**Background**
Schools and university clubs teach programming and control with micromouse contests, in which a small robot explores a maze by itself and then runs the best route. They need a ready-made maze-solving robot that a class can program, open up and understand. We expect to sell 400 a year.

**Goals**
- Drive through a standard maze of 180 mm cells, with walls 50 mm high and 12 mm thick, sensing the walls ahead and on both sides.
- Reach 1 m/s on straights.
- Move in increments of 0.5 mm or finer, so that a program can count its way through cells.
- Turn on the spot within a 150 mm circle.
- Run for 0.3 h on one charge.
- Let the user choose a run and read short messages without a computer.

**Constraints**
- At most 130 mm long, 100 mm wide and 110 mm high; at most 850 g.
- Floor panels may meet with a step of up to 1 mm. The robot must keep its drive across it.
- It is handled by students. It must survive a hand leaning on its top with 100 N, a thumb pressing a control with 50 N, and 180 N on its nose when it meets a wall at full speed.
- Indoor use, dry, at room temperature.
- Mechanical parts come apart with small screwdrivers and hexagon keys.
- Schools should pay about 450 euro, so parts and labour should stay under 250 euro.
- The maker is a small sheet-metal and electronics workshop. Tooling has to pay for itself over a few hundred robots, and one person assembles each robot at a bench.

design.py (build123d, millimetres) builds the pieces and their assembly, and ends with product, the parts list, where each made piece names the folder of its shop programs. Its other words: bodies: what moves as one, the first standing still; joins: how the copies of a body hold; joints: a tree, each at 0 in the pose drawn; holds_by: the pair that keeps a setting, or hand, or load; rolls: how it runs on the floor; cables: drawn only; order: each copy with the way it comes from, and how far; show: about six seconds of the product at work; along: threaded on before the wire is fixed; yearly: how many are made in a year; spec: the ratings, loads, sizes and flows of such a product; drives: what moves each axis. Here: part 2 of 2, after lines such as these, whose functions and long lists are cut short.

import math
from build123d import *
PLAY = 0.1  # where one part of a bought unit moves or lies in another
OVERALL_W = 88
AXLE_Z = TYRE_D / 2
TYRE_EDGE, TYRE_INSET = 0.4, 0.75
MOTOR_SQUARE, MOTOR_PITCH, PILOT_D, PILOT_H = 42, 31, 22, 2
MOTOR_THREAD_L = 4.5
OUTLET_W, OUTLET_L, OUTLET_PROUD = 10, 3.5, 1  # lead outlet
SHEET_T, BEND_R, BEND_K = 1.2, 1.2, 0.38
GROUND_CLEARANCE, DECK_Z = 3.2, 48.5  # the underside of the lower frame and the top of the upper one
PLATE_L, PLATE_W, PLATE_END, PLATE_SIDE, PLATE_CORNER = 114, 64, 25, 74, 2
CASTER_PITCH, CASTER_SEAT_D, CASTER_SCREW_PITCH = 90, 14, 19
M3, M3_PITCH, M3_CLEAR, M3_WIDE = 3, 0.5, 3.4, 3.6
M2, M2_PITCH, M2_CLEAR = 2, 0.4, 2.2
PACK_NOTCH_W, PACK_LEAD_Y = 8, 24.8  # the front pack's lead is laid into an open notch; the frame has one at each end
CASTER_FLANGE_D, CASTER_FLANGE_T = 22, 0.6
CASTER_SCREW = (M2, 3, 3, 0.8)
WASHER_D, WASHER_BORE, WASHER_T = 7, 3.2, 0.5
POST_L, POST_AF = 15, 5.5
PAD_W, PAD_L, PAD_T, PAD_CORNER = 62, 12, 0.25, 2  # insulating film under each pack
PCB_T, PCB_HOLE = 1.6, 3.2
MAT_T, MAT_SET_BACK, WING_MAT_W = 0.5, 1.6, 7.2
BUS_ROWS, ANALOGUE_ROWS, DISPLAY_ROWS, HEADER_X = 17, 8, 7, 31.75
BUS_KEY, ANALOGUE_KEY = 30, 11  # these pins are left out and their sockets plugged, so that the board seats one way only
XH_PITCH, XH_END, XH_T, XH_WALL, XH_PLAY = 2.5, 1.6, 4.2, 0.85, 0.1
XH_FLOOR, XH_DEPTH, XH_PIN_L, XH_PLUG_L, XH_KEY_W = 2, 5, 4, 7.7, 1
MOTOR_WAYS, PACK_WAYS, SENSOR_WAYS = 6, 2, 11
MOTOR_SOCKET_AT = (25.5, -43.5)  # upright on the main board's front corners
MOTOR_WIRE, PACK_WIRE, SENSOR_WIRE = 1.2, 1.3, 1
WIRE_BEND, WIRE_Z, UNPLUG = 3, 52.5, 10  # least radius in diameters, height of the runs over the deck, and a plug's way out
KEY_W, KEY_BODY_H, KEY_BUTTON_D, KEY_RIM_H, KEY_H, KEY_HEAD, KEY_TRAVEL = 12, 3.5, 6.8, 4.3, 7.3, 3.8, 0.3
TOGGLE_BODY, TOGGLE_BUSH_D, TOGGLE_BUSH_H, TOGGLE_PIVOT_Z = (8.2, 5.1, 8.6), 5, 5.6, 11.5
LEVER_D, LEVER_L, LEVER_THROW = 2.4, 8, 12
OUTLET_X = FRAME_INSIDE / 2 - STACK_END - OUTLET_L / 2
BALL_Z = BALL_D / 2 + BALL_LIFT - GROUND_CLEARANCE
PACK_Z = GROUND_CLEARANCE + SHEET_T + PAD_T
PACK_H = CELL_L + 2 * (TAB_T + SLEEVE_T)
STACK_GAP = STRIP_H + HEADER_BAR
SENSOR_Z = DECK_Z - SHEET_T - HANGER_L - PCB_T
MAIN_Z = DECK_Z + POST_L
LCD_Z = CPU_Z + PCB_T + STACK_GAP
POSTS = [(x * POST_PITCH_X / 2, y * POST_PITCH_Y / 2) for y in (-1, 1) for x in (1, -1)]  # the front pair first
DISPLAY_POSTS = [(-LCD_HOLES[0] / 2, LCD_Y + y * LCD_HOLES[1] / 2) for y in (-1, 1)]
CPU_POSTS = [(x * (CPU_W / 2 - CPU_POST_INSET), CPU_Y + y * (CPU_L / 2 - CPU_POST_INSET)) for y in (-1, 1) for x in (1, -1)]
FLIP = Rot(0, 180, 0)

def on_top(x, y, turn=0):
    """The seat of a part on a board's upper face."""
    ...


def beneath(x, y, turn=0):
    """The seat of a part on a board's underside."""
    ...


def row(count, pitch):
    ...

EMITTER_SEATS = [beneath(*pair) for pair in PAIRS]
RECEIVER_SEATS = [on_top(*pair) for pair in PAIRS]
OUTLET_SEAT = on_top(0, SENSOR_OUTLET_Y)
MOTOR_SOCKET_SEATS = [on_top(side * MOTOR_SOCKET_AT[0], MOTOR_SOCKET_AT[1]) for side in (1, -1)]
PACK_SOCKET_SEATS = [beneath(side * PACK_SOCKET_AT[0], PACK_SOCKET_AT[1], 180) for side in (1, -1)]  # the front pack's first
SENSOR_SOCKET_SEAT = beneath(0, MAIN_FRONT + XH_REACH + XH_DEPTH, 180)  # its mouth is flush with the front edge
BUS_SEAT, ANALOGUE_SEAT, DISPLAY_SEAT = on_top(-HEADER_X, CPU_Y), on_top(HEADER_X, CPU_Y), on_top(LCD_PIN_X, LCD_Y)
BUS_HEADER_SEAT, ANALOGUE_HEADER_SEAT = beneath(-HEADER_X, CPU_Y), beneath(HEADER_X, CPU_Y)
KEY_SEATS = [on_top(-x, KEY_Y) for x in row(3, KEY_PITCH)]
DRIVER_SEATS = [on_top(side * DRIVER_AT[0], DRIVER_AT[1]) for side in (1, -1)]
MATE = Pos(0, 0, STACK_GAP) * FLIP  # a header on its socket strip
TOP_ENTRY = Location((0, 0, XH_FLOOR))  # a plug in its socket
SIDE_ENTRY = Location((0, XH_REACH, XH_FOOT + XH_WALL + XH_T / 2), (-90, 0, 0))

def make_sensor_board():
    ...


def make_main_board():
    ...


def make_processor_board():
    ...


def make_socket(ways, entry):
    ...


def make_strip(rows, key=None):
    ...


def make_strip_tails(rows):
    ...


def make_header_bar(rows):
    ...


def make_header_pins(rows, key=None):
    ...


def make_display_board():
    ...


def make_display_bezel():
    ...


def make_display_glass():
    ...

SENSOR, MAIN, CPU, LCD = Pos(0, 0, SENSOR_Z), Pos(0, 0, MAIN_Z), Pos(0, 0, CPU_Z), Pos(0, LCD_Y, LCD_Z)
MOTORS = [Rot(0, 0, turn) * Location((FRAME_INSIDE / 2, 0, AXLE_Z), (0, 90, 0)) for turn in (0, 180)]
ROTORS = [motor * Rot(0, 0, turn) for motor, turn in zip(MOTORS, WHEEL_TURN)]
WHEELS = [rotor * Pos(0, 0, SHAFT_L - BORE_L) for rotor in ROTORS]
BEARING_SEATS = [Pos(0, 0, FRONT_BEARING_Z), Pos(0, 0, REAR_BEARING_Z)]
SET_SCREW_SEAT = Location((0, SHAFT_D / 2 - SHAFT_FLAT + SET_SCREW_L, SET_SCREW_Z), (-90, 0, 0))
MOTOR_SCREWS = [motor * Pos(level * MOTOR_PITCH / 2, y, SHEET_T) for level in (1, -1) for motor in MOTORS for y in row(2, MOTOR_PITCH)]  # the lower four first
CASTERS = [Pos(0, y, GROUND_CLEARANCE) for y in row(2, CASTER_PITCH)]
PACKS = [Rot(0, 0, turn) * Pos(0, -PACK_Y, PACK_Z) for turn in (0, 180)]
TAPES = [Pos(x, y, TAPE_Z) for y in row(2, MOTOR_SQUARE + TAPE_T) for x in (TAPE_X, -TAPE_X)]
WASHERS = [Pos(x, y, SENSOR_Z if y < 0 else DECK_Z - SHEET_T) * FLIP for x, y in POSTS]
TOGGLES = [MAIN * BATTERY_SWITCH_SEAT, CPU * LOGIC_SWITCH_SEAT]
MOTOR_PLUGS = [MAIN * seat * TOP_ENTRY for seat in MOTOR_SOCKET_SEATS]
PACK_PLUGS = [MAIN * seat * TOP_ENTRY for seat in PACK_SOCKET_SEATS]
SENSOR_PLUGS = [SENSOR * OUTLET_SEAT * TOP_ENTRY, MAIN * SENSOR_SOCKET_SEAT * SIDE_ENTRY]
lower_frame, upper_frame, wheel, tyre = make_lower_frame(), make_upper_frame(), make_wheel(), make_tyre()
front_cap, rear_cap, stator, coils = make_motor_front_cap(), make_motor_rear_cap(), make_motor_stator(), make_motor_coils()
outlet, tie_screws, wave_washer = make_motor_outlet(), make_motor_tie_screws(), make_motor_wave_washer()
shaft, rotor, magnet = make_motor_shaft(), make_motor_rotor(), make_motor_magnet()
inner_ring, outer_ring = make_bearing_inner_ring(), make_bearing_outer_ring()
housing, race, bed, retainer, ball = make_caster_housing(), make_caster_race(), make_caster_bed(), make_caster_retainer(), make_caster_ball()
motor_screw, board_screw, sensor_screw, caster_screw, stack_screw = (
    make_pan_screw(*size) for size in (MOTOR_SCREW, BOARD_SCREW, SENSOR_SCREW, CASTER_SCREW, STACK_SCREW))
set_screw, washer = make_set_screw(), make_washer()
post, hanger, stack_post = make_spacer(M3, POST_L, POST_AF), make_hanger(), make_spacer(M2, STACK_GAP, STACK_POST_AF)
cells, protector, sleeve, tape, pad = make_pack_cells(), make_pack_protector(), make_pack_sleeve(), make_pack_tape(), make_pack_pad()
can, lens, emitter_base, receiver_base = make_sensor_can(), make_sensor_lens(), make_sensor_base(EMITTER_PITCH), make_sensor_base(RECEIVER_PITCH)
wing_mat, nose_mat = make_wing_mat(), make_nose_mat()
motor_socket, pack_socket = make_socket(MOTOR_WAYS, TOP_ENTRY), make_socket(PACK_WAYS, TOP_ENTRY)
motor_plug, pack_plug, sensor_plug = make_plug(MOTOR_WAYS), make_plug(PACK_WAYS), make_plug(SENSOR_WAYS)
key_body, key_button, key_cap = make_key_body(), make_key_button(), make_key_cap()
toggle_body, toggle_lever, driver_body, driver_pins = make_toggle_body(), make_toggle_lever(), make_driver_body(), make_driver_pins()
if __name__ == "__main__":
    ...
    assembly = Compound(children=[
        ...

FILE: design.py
        Pos(0, 0, DECK_Z) * FLIP * upper_frame,  # Upper frame-1
        *[place * wheel for place in WHEELS],  # Wheel
        *[place * Pos(0, 0, TYRE_INSET) * tyre for place in WHEELS],  # Tyre
        *[place * SET_SCREW_SEAT * set_screw for place in WHEELS],  # Set screw
        *[place * front_cap for place in MOTORS],  # Motor front cap
        *[place * stator for place in MOTORS],  # Motor stator
        *[place * coils for place in MOTORS],  # Motor coils
        *[place * rear_cap for place in MOTORS],  # Motor rear cap
        *[place * outlet for place in MOTORS],  # Motor lead outlet
        *[place * tie_screws for place in MOTORS],  # Motor tie screws
        *[place * wave_washer for place in MOTORS],  # Motor wave washer
        *[place * seat * outer_ring for place in MOTORS for seat in BEARING_SEATS],  # Motor bearing outer ring
        *[place * seat * inner_ring for place in ROTORS for seat in BEARING_SEATS],  # Motor bearing inner ring
        *[place * shaft for place in ROTORS],  # Motor shaft
        *[place * rotor for place in ROTORS],  # Motor rotor
        *[place * magnet for place in ROTORS],  # Motor magnet
        *[place * motor_screw for place in MOTOR_SCREWS],  # Motor screw
        *[place * housing for place in CASTERS],  # Caster housing
        *[place * race for place in CASTERS],  # Caster race
        *[place * bed for place in CASTERS],  # Caster support balls
        *[place * retainer for place in CASTERS],  # Caster retainer
        *[place * Pos(0, 0, BALL_Z) * ball for place in CASTERS],  # Caster ball
        *[place * Pos(x, 0, -CASTER_FLANGE_T) * FLIP * caster_screw for place in CASTERS for x in row(2, CASTER_SCREW_PITCH)],  # Caster screw
        *[place * Pos(0, 0, -PAD_T) * pad for place in PACKS],  # Pack pad
        *[place * tape for place in TAPES],  # Pack tape
        *[place * sleeve for place in PACKS],  # Battery pack
        *[place * cells for place in PACKS],  # Battery cells
        *[place * protector for place in PACKS],  # Battery protector
        *[Pos(x, y, DECK_Z) * post for x, y in POSTS],  # Board spacer
        *[Pos(x, y, DECK_Z - SHEET_T) * FLIP * hanger for x, y in POSTS[:2]],  # Sensor sleeve
        *[place * washer for place in WASHERS],  # Washer
        *[place * Pos(0, 0, WASHER_T) * sensor_screw for place in WASHERS[:2]],  # Sensor screw
        *[place * Pos(0, 0, WASHER_T) * board_screw for place in WASHERS[2:]],  # Board screw
        *[MAIN * on_top(x, y) * board_screw for x, y in POSTS],  # Board screw
        SENSOR * make_sensor_board(),  # Sensor board-1
        Pos(0, 0, SENSOR_Z - MAT_T) * wing_mat,  # Wing mat-1
        SENSOR * FLIP * wing_mat,  # Wing mat-2
        Pos(0, 0, SENSOR_Z - MAT_T) * nose_mat,  # Nose mat-1
        SENSOR * FLIP * nose_mat,  # Nose mat-2
        *[SENSOR * seat * emitter_base for seat in EMITTER_SEATS],  # Emitter
        *[SENSOR * seat * can for seat in EMITTER_SEATS],  # Emitter can
        *[SENSOR * seat * lens for seat in EMITTER_SEATS],  # Emitter lens
        *[SENSOR * seat * receiver_base for seat in RECEIVER_SEATS],  # Phototransistor
        *[SENSOR * seat * can for seat in RECEIVER_SEATS],  # Phototransistor can
        *[SENSOR * seat * lens for seat in RECEIVER_SEATS],  # Phototransistor lens
        SENSOR * OUTLET_SEAT * make_socket(SENSOR_WAYS, TOP_ENTRY),  # Sensor outlet-1
        MAIN * make_main_board(),  # Main board-1
        *[MAIN * seat * motor_socket for seat in MOTOR_SOCKET_SEATS],  # Motor socket
        *[MAIN * seat * pack_socket for seat in PACK_SOCKET_SEATS],  # Battery socket
        MAIN * SENSOR_SOCKET_SEAT * make_socket(SENSOR_WAYS, SIDE_ENTRY),  # Sensor socket-1
        *[place * motor_plug for place in MOTOR_PLUGS],  # Motor plug
        *[place * pack_plug for place in PACK_PLUGS],  # Battery plug
        *[place * sensor_plug for place in SENSOR_PLUGS],  # Sensor plug
        *[MAIN * seat * driver_body for seat in DRIVER_SEATS],  # Driver chip
        *[MAIN * seat * driver_pins for seat in DRIVER_SEATS],  # Driver chip pins
        *[MAIN * seat * key_body for seat in KEY_SEATS],  # Key switch
        *[MAIN * seat * key_button for seat in KEY_SEATS],  # Key button
        MAIN * KEY_SEATS[0] * key_cap,  # Reset key cap-1
        MAIN * KEY_SEATS[1] * key_cap,  # Menu key cap-1
        MAIN * KEY_SEATS[2] * key_cap,  # Enter key cap-1
        *[place * toggle_body for place in TOGGLES],  # Toggle switch
        *[place * Location((0, 0, TOGGLE_PIVOT_Z), (0, LEVER_THROW, 0)) * toggle_lever for place in TOGGLES],  # Toggle lever
        MAIN * BUS_SEAT * make_strip(BUS_ROWS, BUS_KEY),  # Bus socket-1
        MAIN * BUS_SEAT * make_strip_tails(BUS_ROWS),  # Bus socket tails-1
        CPU * BUS_HEADER_SEAT * make_header_bar(BUS_ROWS),  # Bus header-1
        CPU * BUS_HEADER_SEAT * make_header_pins(BUS_ROWS, BUS_KEY),  # Bus header pins-1
        MAIN * ANALOGUE_SEAT * make_strip(ANALOGUE_ROWS, ANALOGUE_KEY),  # Analogue socket-1
        MAIN * ANALOGUE_SEAT * make_strip_tails(ANALOGUE_ROWS),  # Analogue socket tails-1
        CPU * ANALOGUE_HEADER_SEAT * make_header_bar(ANALOGUE_ROWS),  # Analogue header-1
        CPU * ANALOGUE_HEADER_SEAT * make_header_pins(ANALOGUE_ROWS, ANALOGUE_KEY),  # Analogue header pins-1
        CPU * make_processor_board(),  # Processor board-1
        *[MAIN * on_top(x, y) * stack_post for x, y in CPU_POSTS],  # Processor spacer
        *[MAIN * beneath(x, y) * stack_screw for x, y in CPU_POSTS],  # Processor screw
        *[CPU * on_top(x, y) * stack_screw for x, y in CPU_POSTS],  # Processor screw
        CPU * DISPLAY_SEAT * make_strip(DISPLAY_ROWS),  # Display socket-1
        CPU * DISPLAY_SEAT * make_strip_tails(DISPLAY_ROWS),  # Display socket tails-1
        CPU * DISPLAY_SEAT * MATE * make_header_bar(DISPLAY_ROWS),  # Display header-1
        CPU * DISPLAY_SEAT * MATE * make_header_pins(DISPLAY_ROWS),  # Display header pins-1
        *[CPU * on_top(x, y) * stack_post for x, y in DISPLAY_POSTS],  # Display spacer
        *[CPU * beneath(x, y) * stack_screw for x, y in DISPLAY_POSTS],  # Display screw
        *[Pos(x, y, LCD_Z + PCB_T) * stack_screw for x, y in DISPLAY_POSTS],  # Display screw
        LCD * make_display_board(),  # Display-1
        LCD * make_display_bezel(),  # Display bezel-1
        LCD * make_display_glass(),  # Display glass-1
    ])


# ---------------------------------------------------------------- product

def copies(name, *numbers):
    return [f"{name}-{n}" for n in numbers]


def each(number, *names):
    return [f"{name}-{number}" for name in names]


def bought(name, material, finish, grams, **more):
    return {"bought": name, "material": material, "finish": finish, "grams": grams, **more}


def thread(male, d, pitch, start, end, x=0, y=0):
    return {"male": male, "d": d, "pitch": pitch, "from": [x, y, start], "to": [x, y, end]}


def way(place):
    """Where a place's z axis points."""
    return [round(v, 6) for v in place.z_axis.direction]


def wire_ends(plug, ways):
    """Where the wires leave a plug, from the right to the left."""
    return sorted(((plug * Pos(x, 0, XH_PLUG_L)).position for x in row(ways, XH_PITCH)), key=lambda p: p.X)


def wire(d, colour, *points):
    """A wire through points, each with the way that it runs there."""
    return {"d": d, "finish": f"{colour} plastic", "through": [["chassis", list(point), direction] for point, direction in points]}


def motor_wire(colour, side, y, end):
    """Up through the deck, forward inside the front spacer, round the main board's edge and down into the plug."""
    r, across = WIRE_BEND * MOTOR_WIRE, y + (MOTOR_WAYS - 1) * (MOTOR_WIRE + PLAY) / 2
    run, front = side * (OUTLET_X + 2 * r + across), end.Y - 2 * r
    rise = side * (MOTOR_SOCKET_AT[0] - (MOTOR_WAYS - 1) * XH_PITCH / 2 + across)
    return wire(MOTOR_WIRE, colour, ((side * OUTLET_X, y, AXLE_Z + MOTOR_SQUARE / 2 + OUTLET_PROUD), ABOVE), ((side * OUTLET_X, y, WIRE_Z - r), ABOVE),
                ((side * (OUTLET_X + r), y, WIRE_Z), [side, 0, 0]), ((run, y - across - r, WIRE_Z), AHEAD), ((run, POSTS[0][1] - POST_AF / 2, WIRE_Z), AHEAD),
                ((rise, front, MAIN_Z), ABOVE), ((end.X, front, end.Z + r), ABOVE), ((end.X, end.Y - r, end.Z + 2 * r), ASTERN), ((end.X, end.Y, end.Z + r), BELOW), (end, BELOW))


def pack_wire(colour, front, x, end):
    """The front pack's lead runs back over the deck, the rear one's under it; both hang low enough for their plugs to be pulled."""
    r, y = WIRE_BEND * PACK_WIRE, -PACK_LEAD_Y if front else PACK_LEAD_Y
    low = end.Z - UNPLUG - r
    z = WIRE_Z if front else low
    points = [((x, y, PACK_Z + PACK_H), ABOVE), ((x, y, z - r), ABOVE), ((x, y + r, z), ASTERN)] + [((x, PACK_LEAD_Y + r, z), ASTERN)] * front
    return wire(PACK_WIRE, colour, *points, ((end.X, end.Y - r, low), ASTERN), ((end.X, end.Y, low + r), ABOVE), (end, ABOVE))


def sensor_wire(colour, start, end):
    """A loop of slack over the deck's edge, then forward under the socket and back into the plug."""
    r, x = WIRE_BEND * SENSOR_WIRE, start.X
    loop, turn, under = start.Y + r + SENSOR_WIRE, end.Y - SENSOR_WIRE, end.Z - 2 * r
    return wire(SENSOR_WIRE, colour, (start, ABOVE), ((x, loop, start.Z + r), ASTERN), ((x, loop + r, start.Z + 2 * r), ABOVE), ((x, loop, start.Z + 3 * r), AHEAD),
                ((x, loop - 3 * r, under), AHEAD), ((x, turn, under), AHEAD), ((x, turn - r, under + r), ABOVE), ((x, turn, end.Z), ASTERN), (end, ASTERN))


STEPPER = "NEMA 17 hybrid stepper motor 42 x 32, unipolar, six leads, 1.8 deg, 3.15 V 1 A, 0.147 N m, D shaft 5"
CASTER = "ball castor 11, flange 22 with 2 screws, steel ball"
PACK = "NiMH battery pack 7.2 V 450 mAh, six 2/3 AAA cells, with 2.6 A resettable fuse and 60 C thermostat"
EMITTER = "infrared LED EL-1KL, TO-18 with lens, 940 nm, 1.4 V 100 mA"
RECEIVER = "phototransistor ST-1KL, TO-18 with lens"
KEY = "key switch B3F-4055, 12 x 12, square plunger, 24 V 50 mA"
TOGGLE = "sub-miniature toggle switch, SPDT, 3 A 28 V, for boards"
DRIVER = "unipolar stepper driver chip SLA7024M, 46 V 1.5 A"
DISPLAY = "character LCD module 0802, 8 x 2, 58 x 32, 5 V"
HEADERS = {"Bus": BUS_ROWS, "Analogue": ANALOGUE_ROWS, "Display": DISPLAY_ROWS}
KEYS = ("Reset", "Menu", "Enter")
SIDES, ENDS = ("left", "right"), ("front", "rear")
SIX = range(1, 7)

pieces = {
    "Lower frame": {"folder": "lower_frame", "material": "aluminium 5052-H32", "finish": "aluminium"},
    "Upper frame": {"folder": "upper_frame", "material": "aluminium 5052-H32", "finish": "aluminium"},
    "Wheel": {"folder": "wheel", "material": "aluminium 6061-T6", "finish": "aluminium"},
    "Tyre": {"folder": "tyre", "material": "rubber NR", "finish": "black rubber"},
    "Sensor board": {"folder": "sensor_board", "material": "FR4", "finish": "green"},
    "Main board": {"folder": "main_board", "material": "FR4", "finish": "green"},
    "Processor board": {"folder": "processor_board", "material": "FR4", "finish": "green"},
    "Wing mat": {"folder": "wing_mat", "material": "rubber EPDM", "finish": "black rubber"},
    "Nose mat": {"folder": "nose_mat", "material": "rubber EPDM", "finish": "black rubber"},
    "Pack pad": {"folder": "pack_pad", "material": "PET", "finish": "black plastic"},
    "Motor front cap": bought(STEPPER, "die-cast aluminium", "aluminium", 23,
                              threads=[thread(False, M3, M3_PITCH, 0, -MOTOR_THREAD_L, x, y) for x in row(2, MOTOR_PITCH) for y in row(2, MOTOR_PITCH)]),
    "Motor stator": bought(STEPPER, "laminated steel", "black paint", 77),
    "Motor coils": bought(STEPPER, "enamelled copper wire", "copper", 22),
    "Motor rear cap": bought(STEPPER, "die-cast aluminium", "aluminium", 22),
    "Motor lead outlet": bought(STEPPER, "pa6", "black plastic", 0.2),
    "Motor tie screws": bought(STEPPER, "steel", "zinc steel", 6),
    "Motor wave washer": bought(STEPPER, "spring steel", "blackened steel", 0.1),
    "Motor bearing outer ring": bought(STEPPER, "bearing steel", "ground steel", 3.5),
    "Motor bearing inner ring": bought(STEPPER, "bearing steel", "ground steel", 1.2),
    "Motor shaft": bought(STEPPER, "steel", "blackened steel", 8),
    "Motor rotor": bought(STEPPER, "laminated steel", "ground steel", 28),
    "Motor magnet": bought(STEPPER, "neodymium", "dark grey", 4.3),
    "Caster housing": bought(CASTER, "zinc steel", "zinc steel", 4),
    "Caster race": bought(CASTER, "bearing steel", "ground steel", 1.2),
    "Caster support balls": bought(CASTER, "bearing steel", "chrome", 0.15),
    "Caster retainer": bought(CASTER, "acetal (POM)", "black plastic", 0.15),
    "Caster ball": bought(CASTER, "bearing steel", "chrome", 5.4),
    "Motor screw": {"bought": "ISO7045 M3x5", "finish": "nickel"},
    "Board screw": {"bought": "ISO7045 M3x6", "finish": "nickel"},
    "Sensor screw": {"bought": "ISO7045 M3x16", "finish": "nickel"},
    **{f"{name} screw": {"bought": "ISO7045 M2x5", "finish": "nickel"} for name in ("Processor", "Display")},
    "Caster screw": bought("precision pan head screw M2 x 3, head 3, cross recess", "steel", "nickel", 0.1, threads=[thread(True, M2, M2_PITCH, 0, -CASTER_SCREW[1])]),
    "Set screw": {"bought": "ISO4026 M3x5"},
    "Washer": {"bought": "ISO7089 M3", "finish": "nickel"},
    "Board spacer": bought("hexagon standoff M3 x 15, female-female, 5.5 across flats, brass", "brass", "brass", 2.64,
                           threads=[thread(False, M3, M3_PITCH, end, POST_L / 2) for end in (0, POST_L)]),
    "Sensor sleeve": bought("plain round spacer 6 x 8, bore 3.2, brass", "brass", "brass", 1.38),
    **{f"{name} spacer": bought("hexagon standoff M2 x 11, female-female, 4 across flats, brass", "brass", "brass", 1.05,
                                threads=[thread(False, M2, M2_PITCH, end, STACK_GAP / 2) for end in (0, STACK_GAP)]) for name in ("Processor", "Display")},
    "Battery pack": bought(PACK, "PVC", "#e0b820 plastic", 2),
    "Battery cells": bought(PACK, "nickel-plated steel", "nickel", 48),
    "Battery protector": bought(PACK, "nickel-plated steel", "nickel", 0.4),
    "Pack tape": bought("self-adhesive hook-and-loop tape 22 x 24", "pa6", "black fabric", 0.4),
    "Emitter": bought(EMITTER, "gold-plated steel", "gold", 0.1),
    "Emitter can": bought(EMITTER, "nickel-plated steel", "chrome", 0.15),
    "Emitter lens": bought(EMITTER, "glass", "clear", 0.04),
    "Phototransistor": bought(RECEIVER, "gold-plated steel", "gold", 0.1),
    "Phototransistor can": bought(RECEIVER, "nickel-plated steel", "chrome", 0.15),
    "Phototransistor lens": bought(RECEIVER, "glass", "clear", 0.04),
    "Sensor outlet": bought("JST XH board socket, 11 pins, top entry, 3 A", "pa6 with tinned brass pins", "white plastic", 1.2),
    "Sensor socket": bought("JST XH board socket, 11 pins, side entry, 3 A", "pa6 with tinned brass pins", "white plastic", 1.5),
    "Motor socket": bought("JST XH board socket, 6 pins, top entry, 3 A", "pa6 with tinned brass pins", "white plastic", 0.9),
    "Battery socket": bought("JST XH board socket, 2 pins, top entry, 3 A", "pa6 with tinned brass pins", "white plastic", 0.35),
    "Sensor plug": bought("JST XH plug with crimp contacts, 11 pins, 3 A", "pa6", "white plastic", 1.1),
    "Motor plug": bought("JST XH plug with crimp contacts, 6 pins, 3 A", "pa6", "white plastic", 0.6),
    "Battery plug": bought("JST XH plug with crimp contacts, 2 pins, 3 A", "pa6", "white plastic", 0.25),
    "Driver chip": bought(DRIVER, "epoxy", "black plastic", 5.5),
    "Driver chip pins": bought(DRIVER, "tinned copper", "tin", 0.4),
    "Key switch": bought(KEY, "pa6 with tinned brass pins", "black plastic", 0.85),
    "Key button": bought(KEY, "pom", "grey plastic", 0.12),
    **{f"{key} key cap": bought(f"round key cap 11.5 for a 3.8 square head, {colour}", "ABS", f"{colour} plastic", 0.4) for key, colour in zip(KEYS, ("red", "green", "blue"))},
    "Toggle switch": bought(TOGGLE, "pa6 with tinned brass pins", "blue plastic", 1.6),
    "Toggle lever": bought(TOGGLE, "brass", "chrome", 0.3),
    "Display": bought(DISPLAY, "glass-filled epoxy board", "green", 6),
    "Display bezel": bought(DISPLAY, "mild steel", "black paint", 3.5),
    "Display glass": bought(DISPLAY, "glass", "#93a35c plastic", 7),
}
for name, rows in HEADERS.items():
    female, male = f"board stacking socket, {2 * rows} pins in two rows, 2.54 pitch, 3 A", f"board stacking plug, {2 * rows} pins in two rows, 2.54 pitch, 3 A"
    pieces[f"{name} socket"] = bought(female, "pbt, glass-filled", "black plastic", round(0.075 * rows, 2))
    pieces[f"{name} socket tails"] = bought(female, "phosphor bronze, gold flash", "gold", round(0.01 * rows, 2))
    pieces[f"{name} header"] = bought(male, "pbt, glass-filled", "black plastic", round(0.04 * rows, 2))
    pieces[f"{name} header pins"] = bought(male, "brass, gold flash", "gold", round(0.08 * rows, 2))


def turning_parts(n):
    return each(n, "Motor shaft", "Motor rotor", "Motor magnet") + copies("Motor bearing inner ring", 2 * n - 1, 2 * n)


def motor_parts(n):
    still = each(n, "Motor front cap", "Motor stator", "Motor coils", "Motor rear cap", "Motor lead outlet", "Motor tie screws", "Motor wave washer")
    return still + copies("Motor bearing outer ring", 2 * n - 1, 2 * n) + turning_parts(n)


def put(parts, direction, travel):
    return {"put": parts, "from": direction, "travel": travel}


ABOVE, BELOW, AHEAD, ASTERN = [0, 0, 1], [0, 0, -1], [0, -1, 0], [0, 1, 0]
OUTWARD = [way(motor) for motor in MOTORS]
PRESS_ON = [[[0, y, 0], [0, 0, 50]] for y in (-2, 2)]  # lowered beside the motors, then pressed against them

# Supply: two 7.2 V packs in series, 14.4 V at 1.2 A on average and 1.6 A at most, by two-wire leads of 0.33 mm2 with keyed plugs.
#   Each pack has a fuse and a thermostat inside its sleeve. On the main board a 2 A resettable fuse and the battery switch, which cuts
#   both drives, lie in the plus line, with a diode across it against packs wired backwards; behind them a transistor cuts everything
#   off under 11.8 V, and the converter reads the packs' voltage.
# Charging: an outside charger for twelve NiMH cells feeds the packs in place with 200 mA through a 0.3 A resettable fuse, with the
#   battery switch off. It ends at the cells' drop in voltage, or by its timer after 3.5 hours. The charging port and the serial port take outside cables when needed.
# Logic: 5 V at 0.6 A at most from the 1 A step-down regulator on the main board, up the bus header to the logic switch, and from there
#   to the processor, the display, the phase sequencers and the sensors.
# Left and right motor: an SLA7024M chopper each (trimmed to 1 A a phase at most), stepped by a GAL16V8; six leads to the motor's socket.
#   The enable lines switch the windings off while the robot waits.
# Wall sensors: three transistors on the sensor board fire two emitters each (5 V, 70 mA)
# The red key resets the processor, which lets the enable lines rise to off. There are no brakes, encoders or fans.
cables = []
for side, plug in zip((1, -1), MOTOR_PLUGS):
    for colour, y, end in zip(("orange", "white", "blue", "red", "black", "yellow"), row(MOTOR_WAYS, side * (MOTOR_WIRE + PLAY)), wire_ends(plug, MOTOR_WAYS)):
        cables.append(motor_wire(colour, side, y, end))
for front, plug in zip((True, False), PACK_PLUGS):
    for colour, x, end in zip(("red", "black"), row(PACK_WAYS, PACK_WIRE + PLAY), wire_ends(plug, PACK_WAYS)):
        cables.append(pack_wire(colour, front, x, end))
for colour, start, end in zip(["red"] + ["grey"] * (SENSOR_WAYS - 2) + ["black"], *(wire_ends(plug, SENSOR_WAYS) for plug in SENSOR_PLUGS)):
    cables.append(sensor_wire(colour, start, end))

MAZE_CELL = 180

product = {
    "name": "Micromouse maze-solving robot",
    "yearly": 400,
    "pieces": pieces,
    "bodies": {
        "chassis": ["Lower frame-1"],
        **{f"{side} wheel": each(n, "Wheel", "Tyre", "Set screw") + turning_parts(n) for n, side in enumerate(SIDES, 1)},
        **{f"{end} ball": [f"Caster ball-{n}"] for n, end in enumerate(ENDS, 1)},
        **{f"{key.lower()} key": [f"Key button-{n}", f"{key} key cap-1"] for n, key in enumerate(KEYS, 1)},
        "battery switch": ["Toggle lever-1"],
        "logic switch": ["Toggle lever-2"],
    },
    "joins": [
        # the set screws, motor screws, caster screws and spacers also get a drop of removable thread lock
        *[[f"Tyre-{n}", f"Wheel-{n}", "press"] for n in (1, 2)],
        *[[pad, "Lower frame-1", "glue"] for pad in copies("Pack pad", 1, 2)],
        *[[*each(n, "Battery protector", "Battery cells"), "glue"] for n in (1, 2)],
        # one half of each patch sticks to the motor and one to the pack, and a pull parts them
        *[[f"Pack tape-{k + 1}", other, "glue"] for k in range(4) for other in (f"Motor stator-{k % 2 + 1}", f"Battery pack-{k // 2 + 1}")],
        *[[mat, "Sensor board-1", "glue"] for mat in copies("Wing mat", 1, 2) + copies("Nose mat", 1, 2)],
        *[[part, "Sensor board-1", "solder"] for part in copies("Emitter", *SIX) + copies("Phototransistor", *SIX) + ["Sensor outlet-1"]],
        *[[*each(n, f"{kind} can", other), how] for kind in ("Emitter", "Phototransistor") for other, how in ((kind, "weld"), (f"{kind} lens", "glue")) for n in SIX],
        *[[part, "Main board-1", "solder"] for part in copies("Motor socket", 1, 2) + copies("Battery socket", 1, 2) + copies("Driver chip pins", 1, 2)
          + copies("Key switch", 1, 2, 3) + each(1, "Sensor socket", "Toggle switch", "Bus socket tails", "Analogue socket tails")],
        *[[part, "Processor board-1", "solder"] for part in each(1, "Bus header pins", "Analogue header pins", "Display socket tails") + ["Toggle switch-2"]],
        ["Display header pins-1", "Display-1", "solder"],
        *[[f"{name} {metal}-1", f"{name} {housing}-1", "press"] for name in HEADERS
          for metal, housing in (("header pins", "header"), ("header pins", "socket"), ("socket tails", "socket"))],
        *[[f"{name} plug-{n}", f"{name} socket-{n}", "press"] for name in ("Motor", "Battery") for n in (1, 2)],
        ["Sensor plug-1", "Sensor outlet-1", "press"],
        ["Sensor plug-2", "Sensor socket-1", "press"],
        *[[f"{key} key cap-1", f"Key button-{n}", "press"] for n, key in enumerate(KEYS, 1)],
    ],
    "joints": [
        *[{"name": f"{side} wheel", "type": "hinge", "on": "chassis", "moves": f"{side} wheel", "at": list(place.position), "axis": [1, 0, 0]}
          for side, place in zip(SIDES, WHEELS)],
        # the balls turn endlessly in every direction
        *[{"name": f"{end} ball", "type": "ball", "on": "chassis", "moves": f"{end} ball", "at": list((place * Pos(0, 0, BALL_Z)).position), "axis": [1, 0, 0], "range": [-180, 180]}
          for end, place in zip(ENDS, CASTERS)],
        *[{"name": f"{key.lower()} key", "type": "slide", "on": "chassis", "moves": f"{key.lower()} key", "at": list((MAIN * seat * Pos(0, 0, KEY_H)).position), "axis": BELOW, "range": [0, KEY_TRAVEL]}
          for key, seat in zip(KEYS, KEY_SEATS)],
        *[{"name": name, "type": "hinge", "on": "chassis", "moves": name, "at": list((place * Pos(0, 0, TOGGLE_PIVOT_Z)).position), "axis": [0, -1, 0], "range": [0, 2 * LEVER_THROW],
           "holds_by": each(n, "Toggle lever", "Toggle switch")} for n, (name, place) in enumerate(zip(("battery switch", "logic switch"), TOGGLES), 1)],
    ],
    # peak is the holding torque; rated, two thirds of it, and the speed, 1 m/s, are estimates
    "drives": [{"joint": f"{side} wheel", "by": each(n, "Motor stator", "Motor rotor"), "rated": 0.1, "peak": 0.147, "speed": 2230, "brake": False}
               for n, side in enumerate(SIDES, 1)],
    # only the ball at the heavier end touches the floor and turns
    "rolls": {"along": [0, -1, 0], "wheels": [["left wheel", "Tyre-1"], ["right wheel", "Tyre-2"], ["front ball.turn", "Caster ball-1"], ["rear ball.turn", "Caster ball-2"]]},
    "cables": cables,
    "order": [
        {"put": ["Lower frame-1"]},
        *[put(each(n, "Caster housing", "Caster race", "Caster support balls", "Caster retainer", "Caster ball"), BELOW, 20) for n in (1, 2)],
        put(copies("Caster screw", 1, 2, 3, 4), BELOW, 10),
        put(copies("Pack pad", 1, 2), ABOVE, 20),
        *[put(motor_parts(n), ABOVE, 50) for n in (1, 2)],
        put(copies("Motor screw", 1, 2), OUTWARD[0], 20),
        put(copies("Motor screw", 3, 4), OUTWARD[1], 20),
        *[{"put": copies("Pack tape", 2 * n - 1, 2 * n), "path": press_on} for n, press_on in enumerate(PRESS_ON, 1)],
        # the packs are charged in place; when worn out, the rear one lifts out over its caster, the front one once the sensor board is off
        *[{"put": each(n, "Battery pack", "Battery cells", "Battery protector"), "path": press_on} for n, press_on in enumerate(PRESS_ON, 1)],
        {"group": "sensors", "steps": [
            {"put": ["Sensor board-1"]},
            put(copies("Wing mat", 1, 2) + copies("Nose mat", 1, 2), BELOW, 10),
            *[put(each(n, "Emitter", "Emitter can", "Emitter lens"), BELOW, 12) for n in SIX],
            *[put(each(n, "Phototransistor", "Phototransistor can", "Phototransistor lens"), ABOVE, 12) for n in SIX],
            put(["Sensor outlet-1"], ABOVE, 15),
            put(["Sensor plug-1"], ABOVE, 15),
        ]},
        {"group": "deck", "steps": [
            {"put": ["Upper frame-1"]},
            put(copies("Board spacer", 1, 2, 3, 4), ABOVE, 20),
            put(copies("Sensor sleeve", 1, 2), BELOW, 20),
            put(["@sensors"], BELOW, 30),
            put(copies("Washer", 1, 2, 3, 4), BELOW, 20),
            put(copies("Sensor screw", 1, 2) + copies("Board screw", 1, 2), BELOW, 25),
        ]},
        put(["@deck"], ABOVE, 30),  # over the motors' leads
        put(copies("Motor screw", 5, 6), OUTWARD[0], 20),
        put(copies("Motor screw", 7, 8), OUTWARD[1], 20),
        *[{"group": side, "steps": [
            {"put": [f"Wheel-{n}"]},
            put([f"Set screw-{n}"], way(WHEELS[n - 1] * SET_SCREW_SEAT), 30),  # only started here, and tightened on the shaft
            put([f"Tyre-{n}"], OUTWARD[n - 1], 20),  # stretched over the rim's edge, with its hole over the rim's for the hexagon key
        ]} for n, side in enumerate(SIDES, 1)],
        *[put([f"@{side}"], OUTWARD[n - 1], 20) for n, side in enumerate(SIDES, 1)],
        {"group": "main", "steps": [
            {"put": ["Main board-1"]},
            put(copies("Battery socket", 1, 2) + ["Sensor socket-1"], BELOW, 15),
            put(copies("Motor socket", 1, 2), ABOVE, 15),
            *[put(each(n, "Key switch", "Key button"), ABOVE, 15) for n in (1, 2, 3)],
            *[put(each(1, f"{name} socket", f"{name} socket tails"), ABOVE, 15) for name in ("Bus", "Analogue")],
            *[put(each(n, "Driver chip", "Driver chip pins"), ABOVE, 25) for n in (1, 2)],
            put(each(1, "Toggle switch", "Toggle lever"), ABOVE, 25),
            put([f"{key} key cap-1" for key in KEYS], ABOVE, 20),
            put(copies("Processor spacer", 1, 2, 3, 4), ABOVE, 20),
            put(copies("Processor screw", 1, 2, 3, 4), BELOW, 20),
        ]},
        put(["@main"], ABOVE, 25),
        put(copies("Board screw", 3, 4, 5, 6), ABOVE, 30),
        # each plug came with its motor, pack or cable, and is pushed home here, at the main board's edge
        put(["Sensor plug-2"], way(SENSOR_PLUGS[1]), UNPLUG),
        *[put([f"{name} plug-{n}"], way(plug), UNPLUG) for name, plugs in (("Motor", MOTOR_PLUGS), ("Battery", PACK_PLUGS)) for n, plug in enumerate(plugs, 1)],
        {"group": "display", "steps": [
            {"put": each(1, "Display", "Display bezel", "Display glass")},
            put(each(1, "Display header", "Display header pins"), BELOW, 15),
        ]},
        {"group": "processor", "steps": [
            {"put": ["Processor board-1"]},
            *[put(each(1, f"{name} header", f"{name} header pins"), BELOW, 15) for name in ("Bus", "Analogue")],
            put(each(1, "Display socket", "Display socket tails"), ABOVE, 15),
            put(each(2, "Toggle switch", "Toggle lever"), ABOVE, 25),
            put(copies("Display spacer", 1, 2), ABOVE, 20),
            put(copies("Display screw", 1, 2), BELOW, 20),
            put(["@display"], ABOVE, 25),
            put(copies("Display screw", 3, 4), ABOVE, 20),
        ]},
        put(["@processor"], ABOVE, 25),
        put(copies("Processor screw", 5, 6, 7, 8), ABOVE, 30),
    ],
    "show": [
        {"move": {"battery switch": 2 * LEVER_THROW, "logic switch": 2 * LEVER_THROW}, "seconds": 0.4},
        {"light": True, "seconds": 0.2},
        *[{"move": {key: travel}, "seconds": 0.2} for key in ("menu key", "enter key") for travel in (KEY_TRAVEL, 0)],
        {"move": {"roll": MAZE_CELL}, "seconds": 2.3},
        {"move": {"roll": 0}, "seconds": 2.3},
    ],
    "spec": {
        "size": [OVERALL_W, PLATE_L, None],
        "grams": 750,
        "volts": 14.4,
        "watts": 20,
        "run_hours": 0.3,
        "loads": [  # a hand that leans on it, a thumb on a key, and a wall met at full speed
            {"on": "Display bezel-1", "newtons": 100, "way": BELOW},
            {"on": "Key switch-3", "newtons": 50, "way": BELOW},
            {"on": "Lower frame-1", "newtons": 180, "way": [0, 1, 0], "at": [0, -PLATE_L / 2, GROUND_CLEARANCE + SHEET_T / 2]},
        ],
    },
}
